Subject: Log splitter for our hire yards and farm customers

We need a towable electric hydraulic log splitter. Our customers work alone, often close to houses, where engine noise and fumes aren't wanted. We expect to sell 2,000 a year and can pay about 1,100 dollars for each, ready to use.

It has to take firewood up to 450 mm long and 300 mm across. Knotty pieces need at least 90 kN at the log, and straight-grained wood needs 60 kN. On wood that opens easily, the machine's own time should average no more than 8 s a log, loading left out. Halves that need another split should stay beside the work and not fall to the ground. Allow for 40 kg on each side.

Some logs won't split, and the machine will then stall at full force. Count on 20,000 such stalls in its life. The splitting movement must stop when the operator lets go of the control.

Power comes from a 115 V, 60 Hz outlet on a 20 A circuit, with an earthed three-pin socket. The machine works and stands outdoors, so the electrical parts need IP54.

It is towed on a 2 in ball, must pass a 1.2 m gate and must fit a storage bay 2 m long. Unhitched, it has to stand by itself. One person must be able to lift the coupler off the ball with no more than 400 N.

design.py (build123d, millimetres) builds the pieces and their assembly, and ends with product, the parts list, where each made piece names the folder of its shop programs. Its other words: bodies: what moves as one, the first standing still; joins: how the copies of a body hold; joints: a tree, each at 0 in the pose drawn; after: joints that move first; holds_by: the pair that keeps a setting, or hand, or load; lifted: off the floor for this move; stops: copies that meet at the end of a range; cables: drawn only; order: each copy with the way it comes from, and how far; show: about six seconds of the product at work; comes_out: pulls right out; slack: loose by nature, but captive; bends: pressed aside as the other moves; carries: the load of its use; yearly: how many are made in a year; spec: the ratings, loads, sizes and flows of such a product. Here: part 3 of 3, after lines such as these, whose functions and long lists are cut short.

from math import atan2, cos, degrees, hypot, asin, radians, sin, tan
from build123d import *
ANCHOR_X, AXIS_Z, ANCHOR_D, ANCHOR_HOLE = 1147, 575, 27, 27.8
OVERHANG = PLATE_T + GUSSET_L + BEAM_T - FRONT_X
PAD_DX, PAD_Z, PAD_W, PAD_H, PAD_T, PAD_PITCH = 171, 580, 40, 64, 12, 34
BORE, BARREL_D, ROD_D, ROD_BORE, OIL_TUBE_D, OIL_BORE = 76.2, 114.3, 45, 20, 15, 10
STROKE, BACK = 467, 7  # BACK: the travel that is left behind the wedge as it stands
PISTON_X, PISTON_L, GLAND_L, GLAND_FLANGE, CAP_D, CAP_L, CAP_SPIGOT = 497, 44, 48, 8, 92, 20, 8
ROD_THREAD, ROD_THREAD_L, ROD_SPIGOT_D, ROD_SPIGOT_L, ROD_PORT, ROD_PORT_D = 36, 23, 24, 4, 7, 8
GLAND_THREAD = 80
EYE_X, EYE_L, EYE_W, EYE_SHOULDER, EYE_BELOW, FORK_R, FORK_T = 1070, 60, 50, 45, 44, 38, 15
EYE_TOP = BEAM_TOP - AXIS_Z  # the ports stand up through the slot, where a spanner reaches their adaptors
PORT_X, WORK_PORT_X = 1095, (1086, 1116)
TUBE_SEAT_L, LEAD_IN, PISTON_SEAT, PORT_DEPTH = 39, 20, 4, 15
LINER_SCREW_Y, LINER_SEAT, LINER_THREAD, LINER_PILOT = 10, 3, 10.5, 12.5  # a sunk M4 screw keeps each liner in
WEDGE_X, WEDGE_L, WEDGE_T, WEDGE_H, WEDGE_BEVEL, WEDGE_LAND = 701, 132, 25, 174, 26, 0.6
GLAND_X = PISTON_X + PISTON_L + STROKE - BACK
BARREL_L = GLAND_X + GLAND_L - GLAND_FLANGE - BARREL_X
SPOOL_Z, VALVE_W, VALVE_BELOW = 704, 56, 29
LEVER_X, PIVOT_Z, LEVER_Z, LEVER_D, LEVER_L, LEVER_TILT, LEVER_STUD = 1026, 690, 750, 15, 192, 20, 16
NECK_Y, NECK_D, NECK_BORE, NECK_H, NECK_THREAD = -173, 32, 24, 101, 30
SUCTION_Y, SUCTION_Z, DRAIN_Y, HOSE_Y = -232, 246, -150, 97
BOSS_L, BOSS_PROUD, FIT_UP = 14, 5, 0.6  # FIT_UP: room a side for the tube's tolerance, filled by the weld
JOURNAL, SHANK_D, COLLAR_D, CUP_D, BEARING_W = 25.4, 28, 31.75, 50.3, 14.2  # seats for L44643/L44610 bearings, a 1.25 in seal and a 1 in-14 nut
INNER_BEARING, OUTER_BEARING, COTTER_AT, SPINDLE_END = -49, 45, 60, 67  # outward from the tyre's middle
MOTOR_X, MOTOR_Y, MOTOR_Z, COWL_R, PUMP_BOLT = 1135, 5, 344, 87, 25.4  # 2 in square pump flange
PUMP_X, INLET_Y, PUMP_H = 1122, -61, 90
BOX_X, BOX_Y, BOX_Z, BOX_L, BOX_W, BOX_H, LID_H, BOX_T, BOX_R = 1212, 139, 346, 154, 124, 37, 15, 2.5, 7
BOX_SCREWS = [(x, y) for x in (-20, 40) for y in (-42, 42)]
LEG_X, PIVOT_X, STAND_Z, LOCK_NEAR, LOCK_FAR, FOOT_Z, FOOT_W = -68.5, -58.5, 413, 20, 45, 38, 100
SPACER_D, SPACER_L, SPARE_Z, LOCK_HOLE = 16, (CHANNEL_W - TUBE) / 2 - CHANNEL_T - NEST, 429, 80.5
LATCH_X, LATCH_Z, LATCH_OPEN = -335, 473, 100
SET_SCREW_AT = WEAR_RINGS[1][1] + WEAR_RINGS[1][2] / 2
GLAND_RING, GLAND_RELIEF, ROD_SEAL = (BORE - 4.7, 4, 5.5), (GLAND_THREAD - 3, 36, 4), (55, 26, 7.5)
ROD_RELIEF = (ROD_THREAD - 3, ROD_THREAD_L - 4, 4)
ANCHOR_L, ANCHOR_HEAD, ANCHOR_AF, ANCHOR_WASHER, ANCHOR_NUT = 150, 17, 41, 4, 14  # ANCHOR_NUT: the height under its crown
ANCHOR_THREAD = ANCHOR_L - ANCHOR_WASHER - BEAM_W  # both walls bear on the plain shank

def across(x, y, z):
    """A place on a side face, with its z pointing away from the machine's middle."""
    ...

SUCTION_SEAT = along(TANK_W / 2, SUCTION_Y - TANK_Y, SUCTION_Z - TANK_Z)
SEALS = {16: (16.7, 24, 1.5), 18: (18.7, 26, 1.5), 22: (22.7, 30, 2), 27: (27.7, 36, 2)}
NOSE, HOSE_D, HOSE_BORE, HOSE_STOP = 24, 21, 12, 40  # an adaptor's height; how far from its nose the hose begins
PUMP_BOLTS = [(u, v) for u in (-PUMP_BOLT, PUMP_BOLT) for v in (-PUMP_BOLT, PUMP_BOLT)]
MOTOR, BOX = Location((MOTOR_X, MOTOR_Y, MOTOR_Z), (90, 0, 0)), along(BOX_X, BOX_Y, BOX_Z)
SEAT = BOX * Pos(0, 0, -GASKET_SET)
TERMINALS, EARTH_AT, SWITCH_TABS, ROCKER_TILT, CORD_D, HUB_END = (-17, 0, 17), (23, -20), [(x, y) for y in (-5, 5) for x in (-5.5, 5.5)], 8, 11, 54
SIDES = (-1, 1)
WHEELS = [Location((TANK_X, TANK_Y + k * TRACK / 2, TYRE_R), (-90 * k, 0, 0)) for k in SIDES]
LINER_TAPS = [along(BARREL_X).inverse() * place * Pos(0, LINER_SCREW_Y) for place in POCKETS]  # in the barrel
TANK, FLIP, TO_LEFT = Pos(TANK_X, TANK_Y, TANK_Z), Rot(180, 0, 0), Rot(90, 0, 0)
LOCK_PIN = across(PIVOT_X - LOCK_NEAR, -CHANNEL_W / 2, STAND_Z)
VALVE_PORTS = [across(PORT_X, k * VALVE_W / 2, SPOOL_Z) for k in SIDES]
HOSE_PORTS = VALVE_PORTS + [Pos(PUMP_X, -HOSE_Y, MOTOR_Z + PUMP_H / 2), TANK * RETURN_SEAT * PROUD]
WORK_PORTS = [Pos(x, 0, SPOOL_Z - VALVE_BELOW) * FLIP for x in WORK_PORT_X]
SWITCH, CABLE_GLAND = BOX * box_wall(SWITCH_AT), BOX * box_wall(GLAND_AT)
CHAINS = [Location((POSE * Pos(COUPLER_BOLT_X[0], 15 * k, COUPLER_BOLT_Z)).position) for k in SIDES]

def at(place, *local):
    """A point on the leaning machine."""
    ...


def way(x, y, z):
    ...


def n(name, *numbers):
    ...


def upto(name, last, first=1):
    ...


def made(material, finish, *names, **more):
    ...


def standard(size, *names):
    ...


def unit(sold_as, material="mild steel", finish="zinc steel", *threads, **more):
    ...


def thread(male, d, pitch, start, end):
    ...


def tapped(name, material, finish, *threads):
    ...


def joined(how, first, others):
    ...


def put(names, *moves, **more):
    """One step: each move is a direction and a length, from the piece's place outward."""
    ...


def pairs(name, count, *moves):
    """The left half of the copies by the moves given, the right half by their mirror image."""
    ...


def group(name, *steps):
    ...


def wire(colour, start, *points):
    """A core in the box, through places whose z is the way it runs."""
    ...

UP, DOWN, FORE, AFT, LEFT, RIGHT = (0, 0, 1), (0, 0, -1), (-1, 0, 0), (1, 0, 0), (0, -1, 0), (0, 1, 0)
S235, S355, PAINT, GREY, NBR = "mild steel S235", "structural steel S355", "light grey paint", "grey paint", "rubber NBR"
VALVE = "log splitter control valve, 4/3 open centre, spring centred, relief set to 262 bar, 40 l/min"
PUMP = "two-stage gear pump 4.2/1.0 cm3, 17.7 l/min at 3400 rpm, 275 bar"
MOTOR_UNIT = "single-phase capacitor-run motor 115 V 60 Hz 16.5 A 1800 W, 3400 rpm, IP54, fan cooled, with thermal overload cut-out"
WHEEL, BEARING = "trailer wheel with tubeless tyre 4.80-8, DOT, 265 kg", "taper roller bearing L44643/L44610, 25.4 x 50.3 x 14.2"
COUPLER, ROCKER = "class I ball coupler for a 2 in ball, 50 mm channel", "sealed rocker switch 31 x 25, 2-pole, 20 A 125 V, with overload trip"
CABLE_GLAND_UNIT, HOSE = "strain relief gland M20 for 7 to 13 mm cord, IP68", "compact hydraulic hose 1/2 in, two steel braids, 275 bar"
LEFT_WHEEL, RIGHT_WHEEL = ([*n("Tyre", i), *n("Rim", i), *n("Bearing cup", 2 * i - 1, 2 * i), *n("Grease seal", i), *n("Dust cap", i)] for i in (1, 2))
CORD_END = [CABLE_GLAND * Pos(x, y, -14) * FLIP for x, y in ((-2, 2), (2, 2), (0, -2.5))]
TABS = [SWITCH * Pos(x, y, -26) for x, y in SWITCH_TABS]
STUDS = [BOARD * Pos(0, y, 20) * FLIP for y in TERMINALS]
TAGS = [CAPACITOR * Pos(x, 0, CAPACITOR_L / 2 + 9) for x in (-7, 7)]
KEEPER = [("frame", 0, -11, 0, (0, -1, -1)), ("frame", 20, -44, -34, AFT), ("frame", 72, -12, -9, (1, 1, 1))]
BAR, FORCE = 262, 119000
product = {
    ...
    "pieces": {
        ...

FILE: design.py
        **made("PA6", "black plastic", "Liner", "Top liner"), **made("acetal (POM)", "white plastic", "Shim"),
        **made("PC-ABS V0", "light grey plastic", "Electric box", "Box lid"), **made(NBR, "black rubber", "Box gasket", "Base gasket"),
        **tapped("Tray pad", S235, PAINT, *[thread(False, 10, 1.5, (0, k * PAD_PITCH / 2, 0), (0, k * PAD_PITCH / 2, PAD_T)) for k in SIDES]),

        **tapped("Barrel", S355, PAINT, thread(False, GLAND_THREAD, 2, BARREL_L - 22, BARREL_L),
                 *[thread(False, 4, 0.7, tap.position, (tap * Pos(0, 0, -LINER_THREAD)).position) for tap in LINER_TAPS]),
        **tapped("Gland", "ductile iron", "blackened steel", thread(True, GLAND_THREAD, 2, 19, GLAND_RELIEF[1])),
        **tapped("Piston", "ductile iron", "cast iron", thread(False, ROD_THREAD, 2, 22, PISTON_L), thread(False, 6, 1, *[(0, d / 2, SET_SCREW_AT) for d in (BORE - 3, ROD_THREAD)])),
        # The rod bends with the ram's play: C45 (1045) in the cylinder makers' 75 ksi quality, bought quenched and tempered
        **tapped("Piston rod", "steel C45", "chrome", thread(True, ROD_THREAD, 2, 0, ROD_RELIEF[1])),
        **tapped("Port block", S355, PAINT, *[thread(False, 18, 1.5, (x - EYE_X, 0, EYE_TOP), (x - EYE_X, 0, EYE_TOP - PORT_DEPTH)) for x in WORK_PORT_X]),
        **tapped("Anchor pin", "alloy steel 42CrMo4", "blackened steel", thread(True, ANCHOR_D, 3, -ANCHOR_L, ANCHOR_THREAD - ANCHOR_L)),
        **tapped("Control lever", "free-cutting steel 11SMnPb30", "zinc steel", thread(True, 10, 1.5, -LEVER_STUD, -3), thread(True, 10, 1.5, LEVER_L + 3, LEVER_L + LEVER_STUD)),
        **tapped("Filler neck", S235, PAINT, thread(True, NECK_THREAD, 1.5, NECK_H - 11, NECK_H)),
        **tapped("Return boss", S235, PAINT, thread(False, 22, 1.5, BOSS_PROUD - BOSS_L, BOSS_PROUD)),
        **tapped("Suction boss", S235, PAINT, thread(False, 27, 2, BOSS_PROUD - BOSS_L, BOSS_PROUD)),
        **tapped("Drain boss", S235, PAINT, thread(False, 16, 1.5, BOSS_PROUD - BOSS_L, BOSS_PROUD)),
        **tapped("Spindle", S355, PAINT, thread(True, JOURNAL, 25.4 / 14, OUTER_BEARING, SPINDLE_END)),
        **standard("ISO4017 M12x40", "Beam bolt"), **standard("ISO4017 M12x80", "Coupler bolt"), **standard("ISO4017 M10x140", "Cover bolt"), **standard("ISO4017 M10x100", "Pivot bolt"),
        **standard("ISO4017 M10x25", "Tray bolt"), **standard("ISO4017 M10x20", "Pad bolt"), **standard("ISO4017 M8x25", "Tail bolt", "Motor bolt", "Pump bolt"),
        **standard("ISO7089 M12", "Beam washer", "Coupler washer"), **standard("ISO7089 M10", "Cover washer", "Pad washer", "Tray washer", "Pivot washer"),
        **standard("ISO7089 M8", "Tail washer", "Motor washer", "Pump washer"), **standard("ISO7040 M12", "Beam nut", "Coupler nut"),
        **standard("ISO7040 M10", "Cover nut", "Tray nut", "Pivot nut"), **standard("ISO7040 M8", "Tail nut", "Motor nut"),
        **standard("ISO7045 M4x12", "Box screw", "Earth screw", "Liner screw"), **standard("TAPPING 3.5x16", "Lid screw"), **standard("ISO4026 M6x16", "Piston set screw"),
        **standard("ORING 71x3", "Gland O-ring"), **standard("ORING 12.5x1.5", "Tube O-ring"),
        "Pad spring washer": unit("spring lock washer M10, DIN 127 B, 10.2 x 18.1 x 2.2", "spring steel"),
        "Pump spring washer": unit("spring lock washer M8, DIN 127 B, 8.1 x 14.8 x 2", "spring steel"),
        "Box spring washer": unit("spring lock washer M4, DIN 127 B, 4.1 x 7.6 x 0.9", "spring steel"),
        "Rod seal": unit("hydraulic rod seal 45 x 55 x 7, polyurethane u-cup, 400 bar", "polyurethane rubber", "blue"),
        "Wiper": unit("rod wiper seal 45 x 53 x 5/8", NBR, "black rubber"),
        "Gland back-up ring": unit("split back-up ring 71.5 x 76.2 x 1.4", "PTFE", "white plastic", flexible=True),
        "Tube back-up ring": unit("split back-up ring 12.7 x 15 x 1", "PTFE", "white plastic", flexible=True),
        "Piston seal": unit("double-acting piston seal for a groove 76.2 x 63.5 x 10, 400 bar", NBR, "black rubber"),
        "Wear ring": unit("split piston wear ring 76.2 x 1.5 x 7.8", "acetal (POM)", "black plastic", flexible=True),
        "Anchor washer": unit("plain washer M27, 28 x 50 x 4", finish="blackened steel"),
        "Anchor nut": unit("thin castle nut DIN979 M27", "steel C45", "blackened steel", thread(False, ANCHOR_D, 3, 0, ANCHOR_NUT + 8)),
        # Split pins are sold straight, and are opened once they are in
        "Anchor split pin": unit("opened split pin ISO1234 5 x 56", set=True),
        "Wheel split pin": unit("opened split pin ISO1234 4 x 45", set=True),
        **{name: unit(f"bonded seal M{d}, {' x '.join(map(str, SEALS[d]))}, nitrile, 400 bar")
           for name, d in (("Drain seal", 16), ("Work port seal", 18), ("Hose port seal", 22), ("Strainer seal", 27))},
        "Block adaptor": unit("straight hydraulic adaptor M18 x 1.5, 315 bar", "steel C45", "zinc steel", thread(True, 18, 1.5, -13.5, 0), thread(True, 18, 1.5, 8, 20)),
        "Swivel adaptor": unit("hydraulic swivel adaptor M18 x 1.5, 315 bar", "steel C45", "zinc steel", thread(True, 18, 1.5, -13.5, 0), thread(False, 18, 1.5, 21, 31)),
        "Hose adaptor": unit("straight hydraulic adaptor M22 x 1.5, 315 bar", "steel C45", "zinc steel", thread(True, 22, 1.5, -14, 0), thread(True, 22, 1.5, 10, NOSE)),
        "Hose elbow": unit("crimped hose elbow 1/2 in, M22 x 1.5 swivel", "steel C45", "zinc steel", thread(False, 22, 1.5, -11, 0)),
        "Hose end": unit("crimped hose end 1/2 in, M22 x 1.5 swivel", "steel C45", "zinc steel", thread(False, 22, 1.5, -11, 0)),
        "Pressure hose": unit(HOSE + ", pressure line", "rubber CR", "black rubber", flexible=True),
        "Return hose": unit(HOSE + ", return line", "rubber CR", "black rubber", flexible=True),
        "Suction hose": unit("moulded oil suction hose 19 x 30, cured with its two bends", "rubber CR", "black rubber", flexible=True),
        "Hose clamp": unit("worm-drive hose clip 20 to 32", "stainless steel 304", "stainless steel"),
        "Strainer": unit("suction strainer M27 x 2 with 19 mm hose tail", "mild steel", "zinc steel", thread(True, 27, 2, -14, 0)),
        "Dipstick": unit("vented filler cap M30 x 1.5 with dipstick", "PA6-GF30", "black plastic", thread(False, NECK_THREAD, 1.5, -11, 0)),
        "Drain plug": unit("screw plug DIN910 M16x1.5, steel, hexagon head 17", S235, "zinc steel", thread(True, 16, 1.5, -12, -2.25)),
        "Valve": unit(VALVE, "cast iron", "dark grey paint", *[thread(False, 22, 1.5, (0, k * VALVE_W / 2, 0), (0, k * 14, 0)) for k in SIDES],
                      *[thread(False, 18, 1.5, (x - PORT_X, 0, -VALVE_BELOW), (x - PORT_X, 0, 14 - VALVE_BELOW)) for x in WORK_PORT_X], grams=2200),
        "Valve stub": unit(VALVE, "steel C45", "zinc steel", thread(False, 10, 1.5, LEVER_Z - PIVOT_Z - LEVER_STUD - 3, LEVER_Z - PIVOT_Z)),
        "Knob": unit("pear knob 34 with M10 steel insert", "bakelite", "black plastic", thread(False, 10, 1.5, 0, LEVER_STUD + 2)),
        "Pump": unit(PUMP, "aluminium A380", "aluminium", thread(False, 22, 1.5, *[(PUMP_X - MOTOR_X, -HOSE_Y - MOTOR_Y, PUMP_H / 2 - z) for z in (0, 14)]), grams=2600),
        "Pump shaft": unit(PUMP, "steel C45", "steel"),
        "Motor": unit(MOTOR_UNIT, "aluminium A380", PAINT, *[thread(False, 8, 1.25, (u, v, 0), (u, v, -17)) for u, v in PUMP_BOLTS],
                      *[thread(False, 4, 0.7, *[(MOTOR.inverse() * SEAT * Pos(*p, z)).position for z in (0, -12)]) for p in (*BOX_SCREWS, EARTH_AT)], grams=15000),
        "Motor cowl": unit(MOTOR_UNIT, "steel DC01", PAINT, grams=400),
        "Motor shaft": unit(MOTOR_UNIT, "steel C45", "steel"),
        "Motor terminal board": unit(MOTOR_UNIT, "bakelite", "black plastic"),
        "Capacitor": unit("motor run capacitor 80 uF 250 V, 45 x 85", "PP", "white plastic", grams=150),
        "Capacitor pad": unit("self-adhesive foam strip 20 x 4, 70 long", "foam", "black rubber"),
        "Switch": unit(ROCKER, "PA6", "black plastic"),
        "Switch rocker": unit(ROCKER, "PA6", "red plastic"),
        "Cable gland": unit(CABLE_GLAND_UNIT, "PA6", "black plastic", thread(True, 20, 1.5, -10, 0)),
        "Cable gland seal": unit(CABLE_GLAND_UNIT, "rubber EPDM", "black rubber"),
        "Gland locknut": unit("cable gland locknut M20 x 1.5", "PA6", "black plastic", thread(False, 20, 1.5, -BOX_T - 6, -BOX_T)),
        "Power cord": unit("mains cord SJTW 3 x 12 AWG with earthed plug NEMA 5-20P, 125 V 20 A", "rubber", "black rubber", flexible=True),
        "Earth terminal": unit("crimp ring terminal M4, 4 mm2", "copper", "tin"),
        "Tyre": unit(WHEEL, "rubber", "dark grey rubber", grams=3000),
        "Rim": unit(WHEEL, "steel DC01", PAINT, grams=2600),
        "Bearing cup": unit(BEARING, "bearing steel 100Cr6", "ground steel"),
        "Bearing cone": unit(BEARING, "bearing steel 100Cr6", "ground steel"),
        "Grease seal": unit("trailer grease seal 1.25 x 1.98 x 0.25 in", NBR, "black rubber"),
        "Spindle washer": unit("spindle washer 1 in"),
        "Castle nut": unit("castle nut 1 in-14", "mild steel", "zinc steel", thread(False, JOURNAL, 25.4 / 14, 0, 17)),
        "Dust cap": unit("hub dust cap 1.98 in", "steel DC01", grams=60),
        "Lock pin": unit("hardened clevis pin 10 x 85, 35 HRC", "alloy steel 42CrMo4"),
        "Spring clip": unit("R-clip 3 mm", "spring steel", flexible=True),
        "Coupler": unit(COUPLER, "steel DC01", grams=1500),
        "Coupler latch": unit(COUPLER, "steel DC01", grams=200),
        "Left safety chain": unit("safety chain 8 x 35 with hook, left"),
        "Right safety chain": unit("safety chain 8 x 35 with hook, right"),
    },
    "bodies": {
        "frame": [],
        "ram": [f"{name}-1" for name in ("Barrel", "Barrel cap", "Wedge", "Gland", "Gland O-ring", "Gland back-up ring", "Rod seal", "Wiper")] + upto("Top liner", 4) + upto("Liner", 4) + upto("Shim", 4) + upto("Liner screw", 8),
        "lever": ["Valve stub-1", "Control lever-1", "Knob-1"],
        "rotor": ["Motor shaft-1", "Pump shaft-1"],
        "rocker": ["Switch rocker-1"],
        "stand": ["Stand leg-1", "Stand foot-1"],
        "pin": ["Lock pin-1"],
        "clip": ["Spring clip-1"],
        "latch": ["Coupler latch-1"],
        "left chain": ["Left safety chain-1"],
        "right chain": ["Right safety chain-1"],
        "left wheel": LEFT_WHEEL,
        "right wheel": RIGHT_WHEEL,
    },
    "joins": [  # MIG with G 46 wire (460 MPa), and fillets of 0.7 x the thinner wall where nothing else is said; no bead is modelled
        # The grooves between the beam's bends and the gussets' are filled flush, and the welds run on round the end plates' corners; none crosses a lip of the slot
        *[j for i, side in enumerate(("Left beam side", "Right beam side")) for j in
          joined("weld", side, n("Doubler", i + 1) + upto("End plate", 2) + n("Left gusset", i + 1) + n("Right gusset", 2 - i) + upto("Heel plate", 2) + n("Tray pad", 2 * i + 1, 2 * i + 2))],
        *[j for i in (1, 2) for j in joined("weld", f"End plate-{i}", upto("Toothed rib", 3 * i, 3 * i - 2) + n("Cap plate", i))],
        # A nose doubler is welded all round; the groove between it and the beam's bend is filled flush; the front plate's fillet of 12 runs out over both and is dressed hollow to R20
        *[j for i, side in enumerate(("Left beam side", "Right beam side"), 1) for j in joined("weld", f"Nose doubler-{i}", n(side) + n("End plate"))],
        # A gusset takes its fillet of 8 on the end plate from inside only, so that the cover lies on bare plate
        *[[f"{side} gusset-{i}", f"{other}-{i}", "weld"] for i in (1, 2) for side in ("Left", "Right") for other in ("End plate", "Cap plate", "Heel plate")],
        # Wedge and rod (both preheated) and the cap are welded right through; the sole's weld fills the spine out to its width, and no further
        *joined("weld", "Barrel", ["Barrel cap-1", "Wedge-1"]), *joined("weld", "Port block", n("Piston rod") + upto("Fork cheek", 2)),
        *joined("weld", "Tank tube", ["Filler neck-1", "Return boss-1", "Suction boss-1", "Drain boss-1", "Motor shelf-1", *upto("Tank end", 2), *upto("Tank bracket", 2), *upto("Spindle", 2)]),
        *joined("weld", "Return boss", n("Drop tube")),
        # The tongue tube's roof is butt welded to the channel's
        *joined("weld", "Tongue channel", ["Tongue nose-1", "Tongue tube-1", "Stand stop-1", *upto("Tongue cheek", 2)]), *joined("weld", "Tongue nose", n("Tongue tube")),
        *joined("weld", "Stand leg", n("Stand foot")), *joined("weld", "Valve cover", upto("Cover foot", 2)),
        # The hub's maker gives these their interference; they stand size on size
        *[j for i in (1, 2) for j in joined("press", f"Rim-{i}", n("Bearing cup", 2 * i - 1, 2 * i) + n("Grease seal", i) + n("Dust cap", i))],
        *joined("crimp", "Pressure hose", ["Hose elbow-1", "Hose end-1"]), *joined("crimp", "Return hose", ["Hose elbow-2", "Hose end-2"]),
        *joined("clamp", "Suction hose", upto("Hose clamp", 2)), *joined("clamp", "Cable gland seal", n("Power cord")),
        *joined("snap", "Electric box", n("Switch")), *joined("glue", "Box lid", n("Capacitor pad")),
    ],
    "joints": [
        # Oil moves the wedge, and the centred valve locks it wherever it stands
        {"name": "wedge", "type": "slide", "on": "frame", "moves": "ram", "at": at((WEDGE_X, 0, AXIS_Z)), "axis": way(*FORE), "range": [-BACK, STROKE - BACK], "holds_by": "load"},
        # The valve's own spring centres the lever
        {"name": "lever", "type": "hinge", "on": "frame", "moves": "lever", "at": at((LEVER_X, 0, PIVOT_Z)), "axis": LEFT, "range": [-LEVER_TILT, LEVER_TILT], "holds_by": "hand"},
        {"name": "motor", "type": "hinge", "on": "frame", "moves": "rotor", "at": at(MOTOR), "axis": RIGHT},
        {"name": "switch", "type": "hinge", "on": "frame", "moves": "rocker", "at": at(SWITCH, 0, 0, -2), "axis": tuple(Vector(at(SWITCH)) - Vector(at(SWITCH, 1, 0, 0))),
         "range": [0, 2 * ROCKER_TILT], "holds_by": ["Switch-1", "Switch rocker-1"]},
        {"name": "clip", "type": "slide", "on": "pin", "moves": "clip", "at": at(LOCK_PIN, 0, 0, -LOCK_HOLE), "axis": way(*UP), "range": [0, 70], "comes_out": True},
        {"name": "pin", "type": "slide", "on": "frame", "moves": "pin", "at": at(LOCK_PIN), "axis": LEFT, "range": [0, 95], "comes_out": True, "after": {"clip": 70}},
        # Only the tongue is lifted, about the axle, with some 270 N at the ball; the pin goes back in at 90 degrees
        {"name": "stand", "type": "hinge", "on": "frame", "moves": "stand", "at": at((PIVOT_X, 0, STAND_Z)), "axis": LEFT, "range": [0, 90], "after": {"clip": 70, "pin": 95},
         "lifted": True, "holds_by": ["Lock pin-1", "Stand leg-1"]},
        {"name": "latch", "type": "hinge", "on": "frame", "moves": "latch", "at": at((LATCH_X, 0, LATCH_Z)), "axis": LEFT, "range": [0, LATCH_OPEN], "holds_by": ["Coupler-1", "Coupler latch-1"]},
        *[{"name": name, "type": "hinge", "on": "frame", "moves": name, "at": at(w), "axis": RIGHT} for name, w in zip(("left wheel", "right wheel"), WHEELS)],
        *[{"name": name, "type": "hinge", "on": "frame", "moves": name, "at": tuple(c.position), "axis": RIGHT, "slack": True} for name, c in zip(("left chain", "right chain"), CHAINS)],
    ],

    "stops": [{"joint": "wedge", "at": -BACK, "between": ["Barrel cap-1", "Piston-1"]}, {"joint": "wedge", "at": STROKE - BACK, "between": ["Gland-1", "Piston-1"]},
              *[{"joint": "lever", "at": k * LEVER_TILT, "between": ["Valve stub-1", "Valve-1"]} for k in SIDES],
              {"joint": "stand", "at": 0, "between": ["Stand leg-1", "Tongue channel-1"]}, {"joint": "stand", "at": 90, "between": ["Stand leg-1", "Stand stop-1"]}],
    "bends": [["Spring clip-1", "Lock pin-1"]],
    "cables": [wire("black", CORD_END[0], TABS[0]), wire("white", CORD_END[1], TABS[1]),  # live and neutral to the switch; only the earth has its terminal modelled
               wire("green", CORD_END[2], BOX * Pos(38, 6, 14) * Rot(0, -90, 0), SEAT * Pos(EARTH_AT) * across(0, 20, 3) * FLIP),  # earth to the motor's frame
               wire("black", TABS[2] * FLIP, STUDS[2]), wire("white", TABS[3] * FLIP, STUDS[0]),  # switch to the main winding
               wire("black", TAGS[1], STUDS[2]), wire("red", TAGS[0], BOX * Pos(-14, 30, 36) * Rot(90, 0, 0), STUDS[1]),  # capacitor to the auxiliary winding
               {"d": 3, "finish": "zinc steel", "through": [[body, at((LATCH_X + x, y, LATCH_Z + z)), way(*d)] for body, x, y, z, d in KEEPER]}],
    "order": [
        put("Left beam side"), put(n("Doubler", 1), RIGHT, 60),
        group("right side", put("Right beam side"), put(n("Doubler", 2), LEFT, 60)), put("@right side", RIGHT, 60),
        put(upto("End plate", 2), UP, 30), put(upto("Left gusset", 2) + upto("Right gusset", 2), UP, 160), put(upto("Heel plate", 2) + upto("Cap plate", 2), UP, 160),
        *pairs("Nose doubler", 2, LEFT, 30),
        put(upto("Toothed rib", 3), AFT, 20, UP, 140), put(upto("Toothed rib", 6, 4), FORE, 20, UP, 140), *pairs("Tray pad", 4, LEFT, 30),
        group("rod", put("Port block"), put("Piston rod", FORE, 20), *pairs("Fork cheek", 2, LEFT, 20),
              group("oil tube", put("Oil tube"), put(n("Tube back-up ring", 2), FORE, 20), put(n("Tube O-ring", 1), FORE, 20), put(n("Tube back-up ring", 1), FORE, 20),
                    put(n("Tube back-up ring", 3), AFT, 20), put(n("Tube O-ring", 2), AFT, 20), put(n("Tube back-up ring", 4), AFT, 20)), put("@oil tube", FORE, 620),
              group("gland", put("Gland"), put("Gland back-up ring", FORE, 20), put("Gland O-ring", FORE, 20), put("Rod seal", FORE, 50), put("Wiper", AFT, 20)), put("@gland", FORE, 560),
              # The piston is tightened to 400 Nm on an oiled thread, and then locked by its set screw
              group("piston", put("Piston"), put("Piston seal", FORE, 40), put(n("Wear ring", 1), FORE, 20)), put("@piston", FORE, 50),
              put("Piston set screw", UP, 30), put(n("Wear ring", 2), FORE, 50)),
        # The liner screws are set lightly, with medium thread lock
        group("cylinder", put("Barrel"), put("Wedge", UP, 20), put("Barrel cap", FORE, 20), put("@rod", AFT, 560),
              put(upto("Top liner", 4), UP, 20), put(upto("Liner screw", 4), UP, 30),
              put(upto("Shim", 4), DOWN, 20), put(upto("Liner", 4), DOWN, 20), put(upto("Liner screw", 8, 5), DOWN, 30)),
        put("@cylinder", DOWN, 340),
        # The anchor nut is set snug, and the split pin goes through the next slot
        *pairs("Anchor washer", 2, LEFT, 20), put("Anchor pin", LEFT, 160), put("Anchor nut", RIGHT, 40), put("Anchor split pin", UP, 90),
        put("Beam bottom", DOWN, 60),
        group("tank", put("Tank tube"), group("return", put("Return boss"), put("Drop tube", DOWN, 20)), put("@return", UP, 170),
              put(["Filler neck-1", *upto("Tank bracket", 2)], UP, 30), put(["Suction boss-1", "Motor shelf-1"], AFT, 30),
              put(["Drain boss-1", *upto("Spindle", 2)], DOWN, 30), *pairs("Tank end", 2, LEFT, 130)),
        put("@tank", DOWN, 60),
        group("tongue", put("Tongue channel"), put("Stand stop", DOWN, 60), put("Tongue nose", FORE, 20), put("Tongue tube", FORE, 20), *pairs("Tongue cheek", 2, LEFT, 20)),
        put("@tongue", DOWN, 60),
        *pairs("Beam washer", 16, LEFT, 20), *pairs("Beam bolt", 16, LEFT, 50),
        *[put(n("Beam nut", *[8 * i + j for j in bolts]), (0, -k, 0), 24, *out) for i, k in enumerate(SIDES) for bolts, out in (((1, 2, 3), (FORE, 250 + OVERHANG)), ((4, 5, 6, 7, 8), (DOWN, 40)))],
        group("stand", put("Stand leg"), put("Stand foot", DOWN, 20)), put("@stand", DOWN, 70), put(upto("Stand spacer", 2), DOWN, 40),
        # The lock nuts of pivot and coupler span hollow tube: they are set snug, not torqued
        *pairs("Pivot washer", 2, LEFT, 20), put("Pivot bolt", LEFT, 120), put("Pivot nut", RIGHT, 30), put("Lock pin", LEFT, 100), put("Spring clip", UP, 70),
        put(["Coupler-1", "Coupler latch-1"], UP, 70), put(["Left safety chain-1", "Right safety chain-1"], DOWN, 50),
        *pairs("Coupler washer", 4, RIGHT, 20), put(upto("Coupler bolt", 2), RIGHT, 100), put(upto("Coupler nut", 2), LEFT, 30),
        *[step for i, out, back in ((1, LEFT, RIGHT), (2, RIGHT, LEFT)) for step in (
            group(f"wheel {i}", put(n("Rim", i) + n("Tyre", i)), put(n("Bearing cup", 2 * i - 1) + n("Bearing cone", 2 * i - 1), back, 40), put(n("Grease seal", i), back, 20),
                  put(n("Bearing cup", 2 * i) + n("Bearing cone", 2 * i), out, 40)),
            # The castle nut is backed off to the next slot, and the split pin locks it
            put(f"@wheel {i}", out, 140), put(n("Spindle washer", i), out, 40), put(n("Castle nut", i), out, 40), put(n("Wheel split pin", i), UP, 45, out, 30),
            put(n("Dust cap", i), out, 40))],
        put(n("Work port seal", 1, 2), UP, 40), put(upto("Block adaptor", 2), UP, 50),
        group("valve", put(["Valve-1", "Valve stub-1"]), put(n("Work port seal", 3, 4), DOWN, 20), put(upto("Swivel adaptor", 2), DOWN, 30),
              *pairs("Hose port seal", 2, LEFT, 20), *pairs("Hose adaptor", 2, LEFT, 30)),
        put("@valve", UP, 40),
        group("power unit", put(["Motor-1", "Motor cowl-1", "Motor shaft-1", "Motor terminal board-1"]),
              *[step for i, side in enumerate((FORE, FORE, AFT, AFT), 1) for step in (
                  group(f"foot bolt {i}", put(n("Motor bolt", i)), put(n("Motor washer", i), DOWN, 30)), put(f"@foot bolt {i}", side, 40))],
              put(["Pump-1", "Pump shaft-1"], LEFT, 30),
              *[put(n(name, *numbers), LEFT, 26, side, 50) for name in ("Pump washer", "Pump spring washer", "Pump bolt") for numbers, side in (((1, 2), FORE), ((3, 4), AFT))],
              put(n("Hose port seal", 3), UP, 30), put(n("Hose adaptor", 3), UP, 40),
              put("Base gasket", AFT, 40), put("Electric box", AFT, 40), put("Earth terminal", AFT, 60), put(upto("Box spring washer", 5), AFT, 60), put(upto("Box screw", 4) + n("Earth screw"), AFT, 60),
              put(["Switch-1", "Switch rocker-1"], RIGHT, 40), put(["Cable gland-1", "Cable gland seal-1"], RIGHT, 30), put("Gland locknut", LEFT, 12, AFT, 50), put("Power cord", RIGHT, 60),
              put("Capacitor", AFT, 60), put("Box gasket", AFT, 30), group("lid", put("Box lid"), put("Capacitor pad", FORE, 20)), put("@lid", AFT, 30), put(upto("Lid screw", 6), AFT, 40)),
        put("@power unit", UP, 20, AFT, 260), put(upto("Motor washer", 8, 5), DOWN, 70), put(upto("Motor nut", 4), DOWN, 70),
        put("Drain seal", DOWN, 30), put("Drain plug", DOWN, 30), put("Strainer seal", AFT, 30), put("Strainer", AFT, 100),
        put(n("Hose port seal", 4), UP, 30), put(n("Hose adaptor", 4), UP, 40),
        # The oil lines come with their ends crimped on and are bent into place; the suction hose is pushed on its tails with the clips already round it
        *pairs("Hose elbow", 2, LEFT, 30), put(upto("Hose end", 2), UP, 30), put(["Pressure hose-1", "Return hose-1", "Suction hose-1"], in_place="threaded"),
        put(upto("Hose clamp", 2), along="Suction hose-1"), put("Dipstick", UP, 200),
        group("cover", put("Valve cover"), put(upto("Cover foot", 2), DOWN, 20)), put("@cover", UP, 160),
        *pairs("Cover washer", 4, LEFT, 20), put(upto("Cover bolt", 2), LEFT, 160), put(upto("Cover nut", 2), RIGHT, 30),
        put(upto("Tail washer", 2), AFT, 40), put(upto("Tail nut", 2), AFT, 40), put(upto("Tail bolt", 2), UP, 30, AFT, 40),
        put("Control lever", UP, 40), put("Knob", UP, 30),
        *pairs("Left tray bracket", 2, LEFT, 30), *pairs("Right tray bracket", 2, LEFT, 30),
        *pairs("Pad washer", 8, LEFT, 30), *pairs("Pad spring washer", 8, LEFT, 30), *pairs("Pad bolt", 8, LEFT, 40), put(upto("Log tray", 2), UP, 60),
        *[put(upto(name, last, last - 3), *moves) for name, last, *moves in (
            ("Tray washer", 4, FORE, 20), ("Tray washer", 8, AFT, 20), ("Tray bolt", 4, FORE, 40), ("Tray bolt", 8, AFT, 40),
            ("Tray washer", 12, AFT, 50, DOWN, 40), ("Tray washer", 16, FORE, 50, DOWN, 40), ("Tray nut", 4, AFT, 50, DOWN, 40), ("Tray nut", 8, FORE, 50, DOWN, 40))],
    ],
    "show": [{"move": {"switch": 2 * ROCKER_TILT}, "seconds": 0.3}, {"move": {"lever": LEVER_TILT, "motor": 360}, "seconds": 0.4},
             {"move": {"wedge": STROKE - BACK, "motor": 2520}, "seconds": 2.4, "steady": True}, {"move": {"lever": -LEVER_TILT, "motor": 2880}, "seconds": 0.6},
             {"move": {"wedge": 0, "motor": 4680}, "seconds": 1.9, "steady": True}, {"move": {"lever": 0, "motor": 5040}, "seconds": 0.4}],
    "carries": [{"on": ["Log tray-1"], "newtons": 450}, {"on": ["Left beam side-1", "Right beam side-1"], "newtons": 450}],
    "spec": {"size": [1753, 1016, 914], "grams": 138000, "volts": 115, "watts": 1800, "ip": 54, "rpm": 3400, "use": "vehicle, outdoor",
             "work": [{"drive": "wedge", "by": "fluid", "out": "wedge", "travel": STROKE, "newtons": 115000, "rated": FORCE}],
             "loads": [{"joint": "wedge", "newtons": FORCE}, {"in": "Barrel-1", "bar": BAR}],
             "flows": [{"of": "hydraulic oil", "bar": BAR, "in": at(WORK_PORTS[1], 0, 0, -6), "out": at((PISTON_X - BACK / 2, 0, AXIS_Z)), "bore": 8},
                       {"of": "hydraulic oil", "bar": BAR, "in": at(WORK_PORTS[0], 0, 0, -6), "out": at((GLAND_X - 20, 0, AXIS_Z + 30)), "bore": 6},
                       {"of": "hydraulic oil", "bar": BAR, "in": at(HOSE_PORTS[2], 0, 0, -6), "out": at(VALVE_PORTS[0], 0, 0, -6), "bore": 10},
                       {"of": "hydraulic oil", "bar": 0, "in": at(VALVE_PORTS[1], 0, 0, -6), "out": at(HOSE_PORTS[3], 0, 0, -6), "bore": 10},
                       {"of": "hydraulic oil", "bar": 0, "in": at(TANK * SUCTION_SEAT, 0, 0, -8), "out": at((PUMP_X, INLET_Y, MOTOR_Z - PUMP_H / 2 - 10)), "bore": 6}]},
}
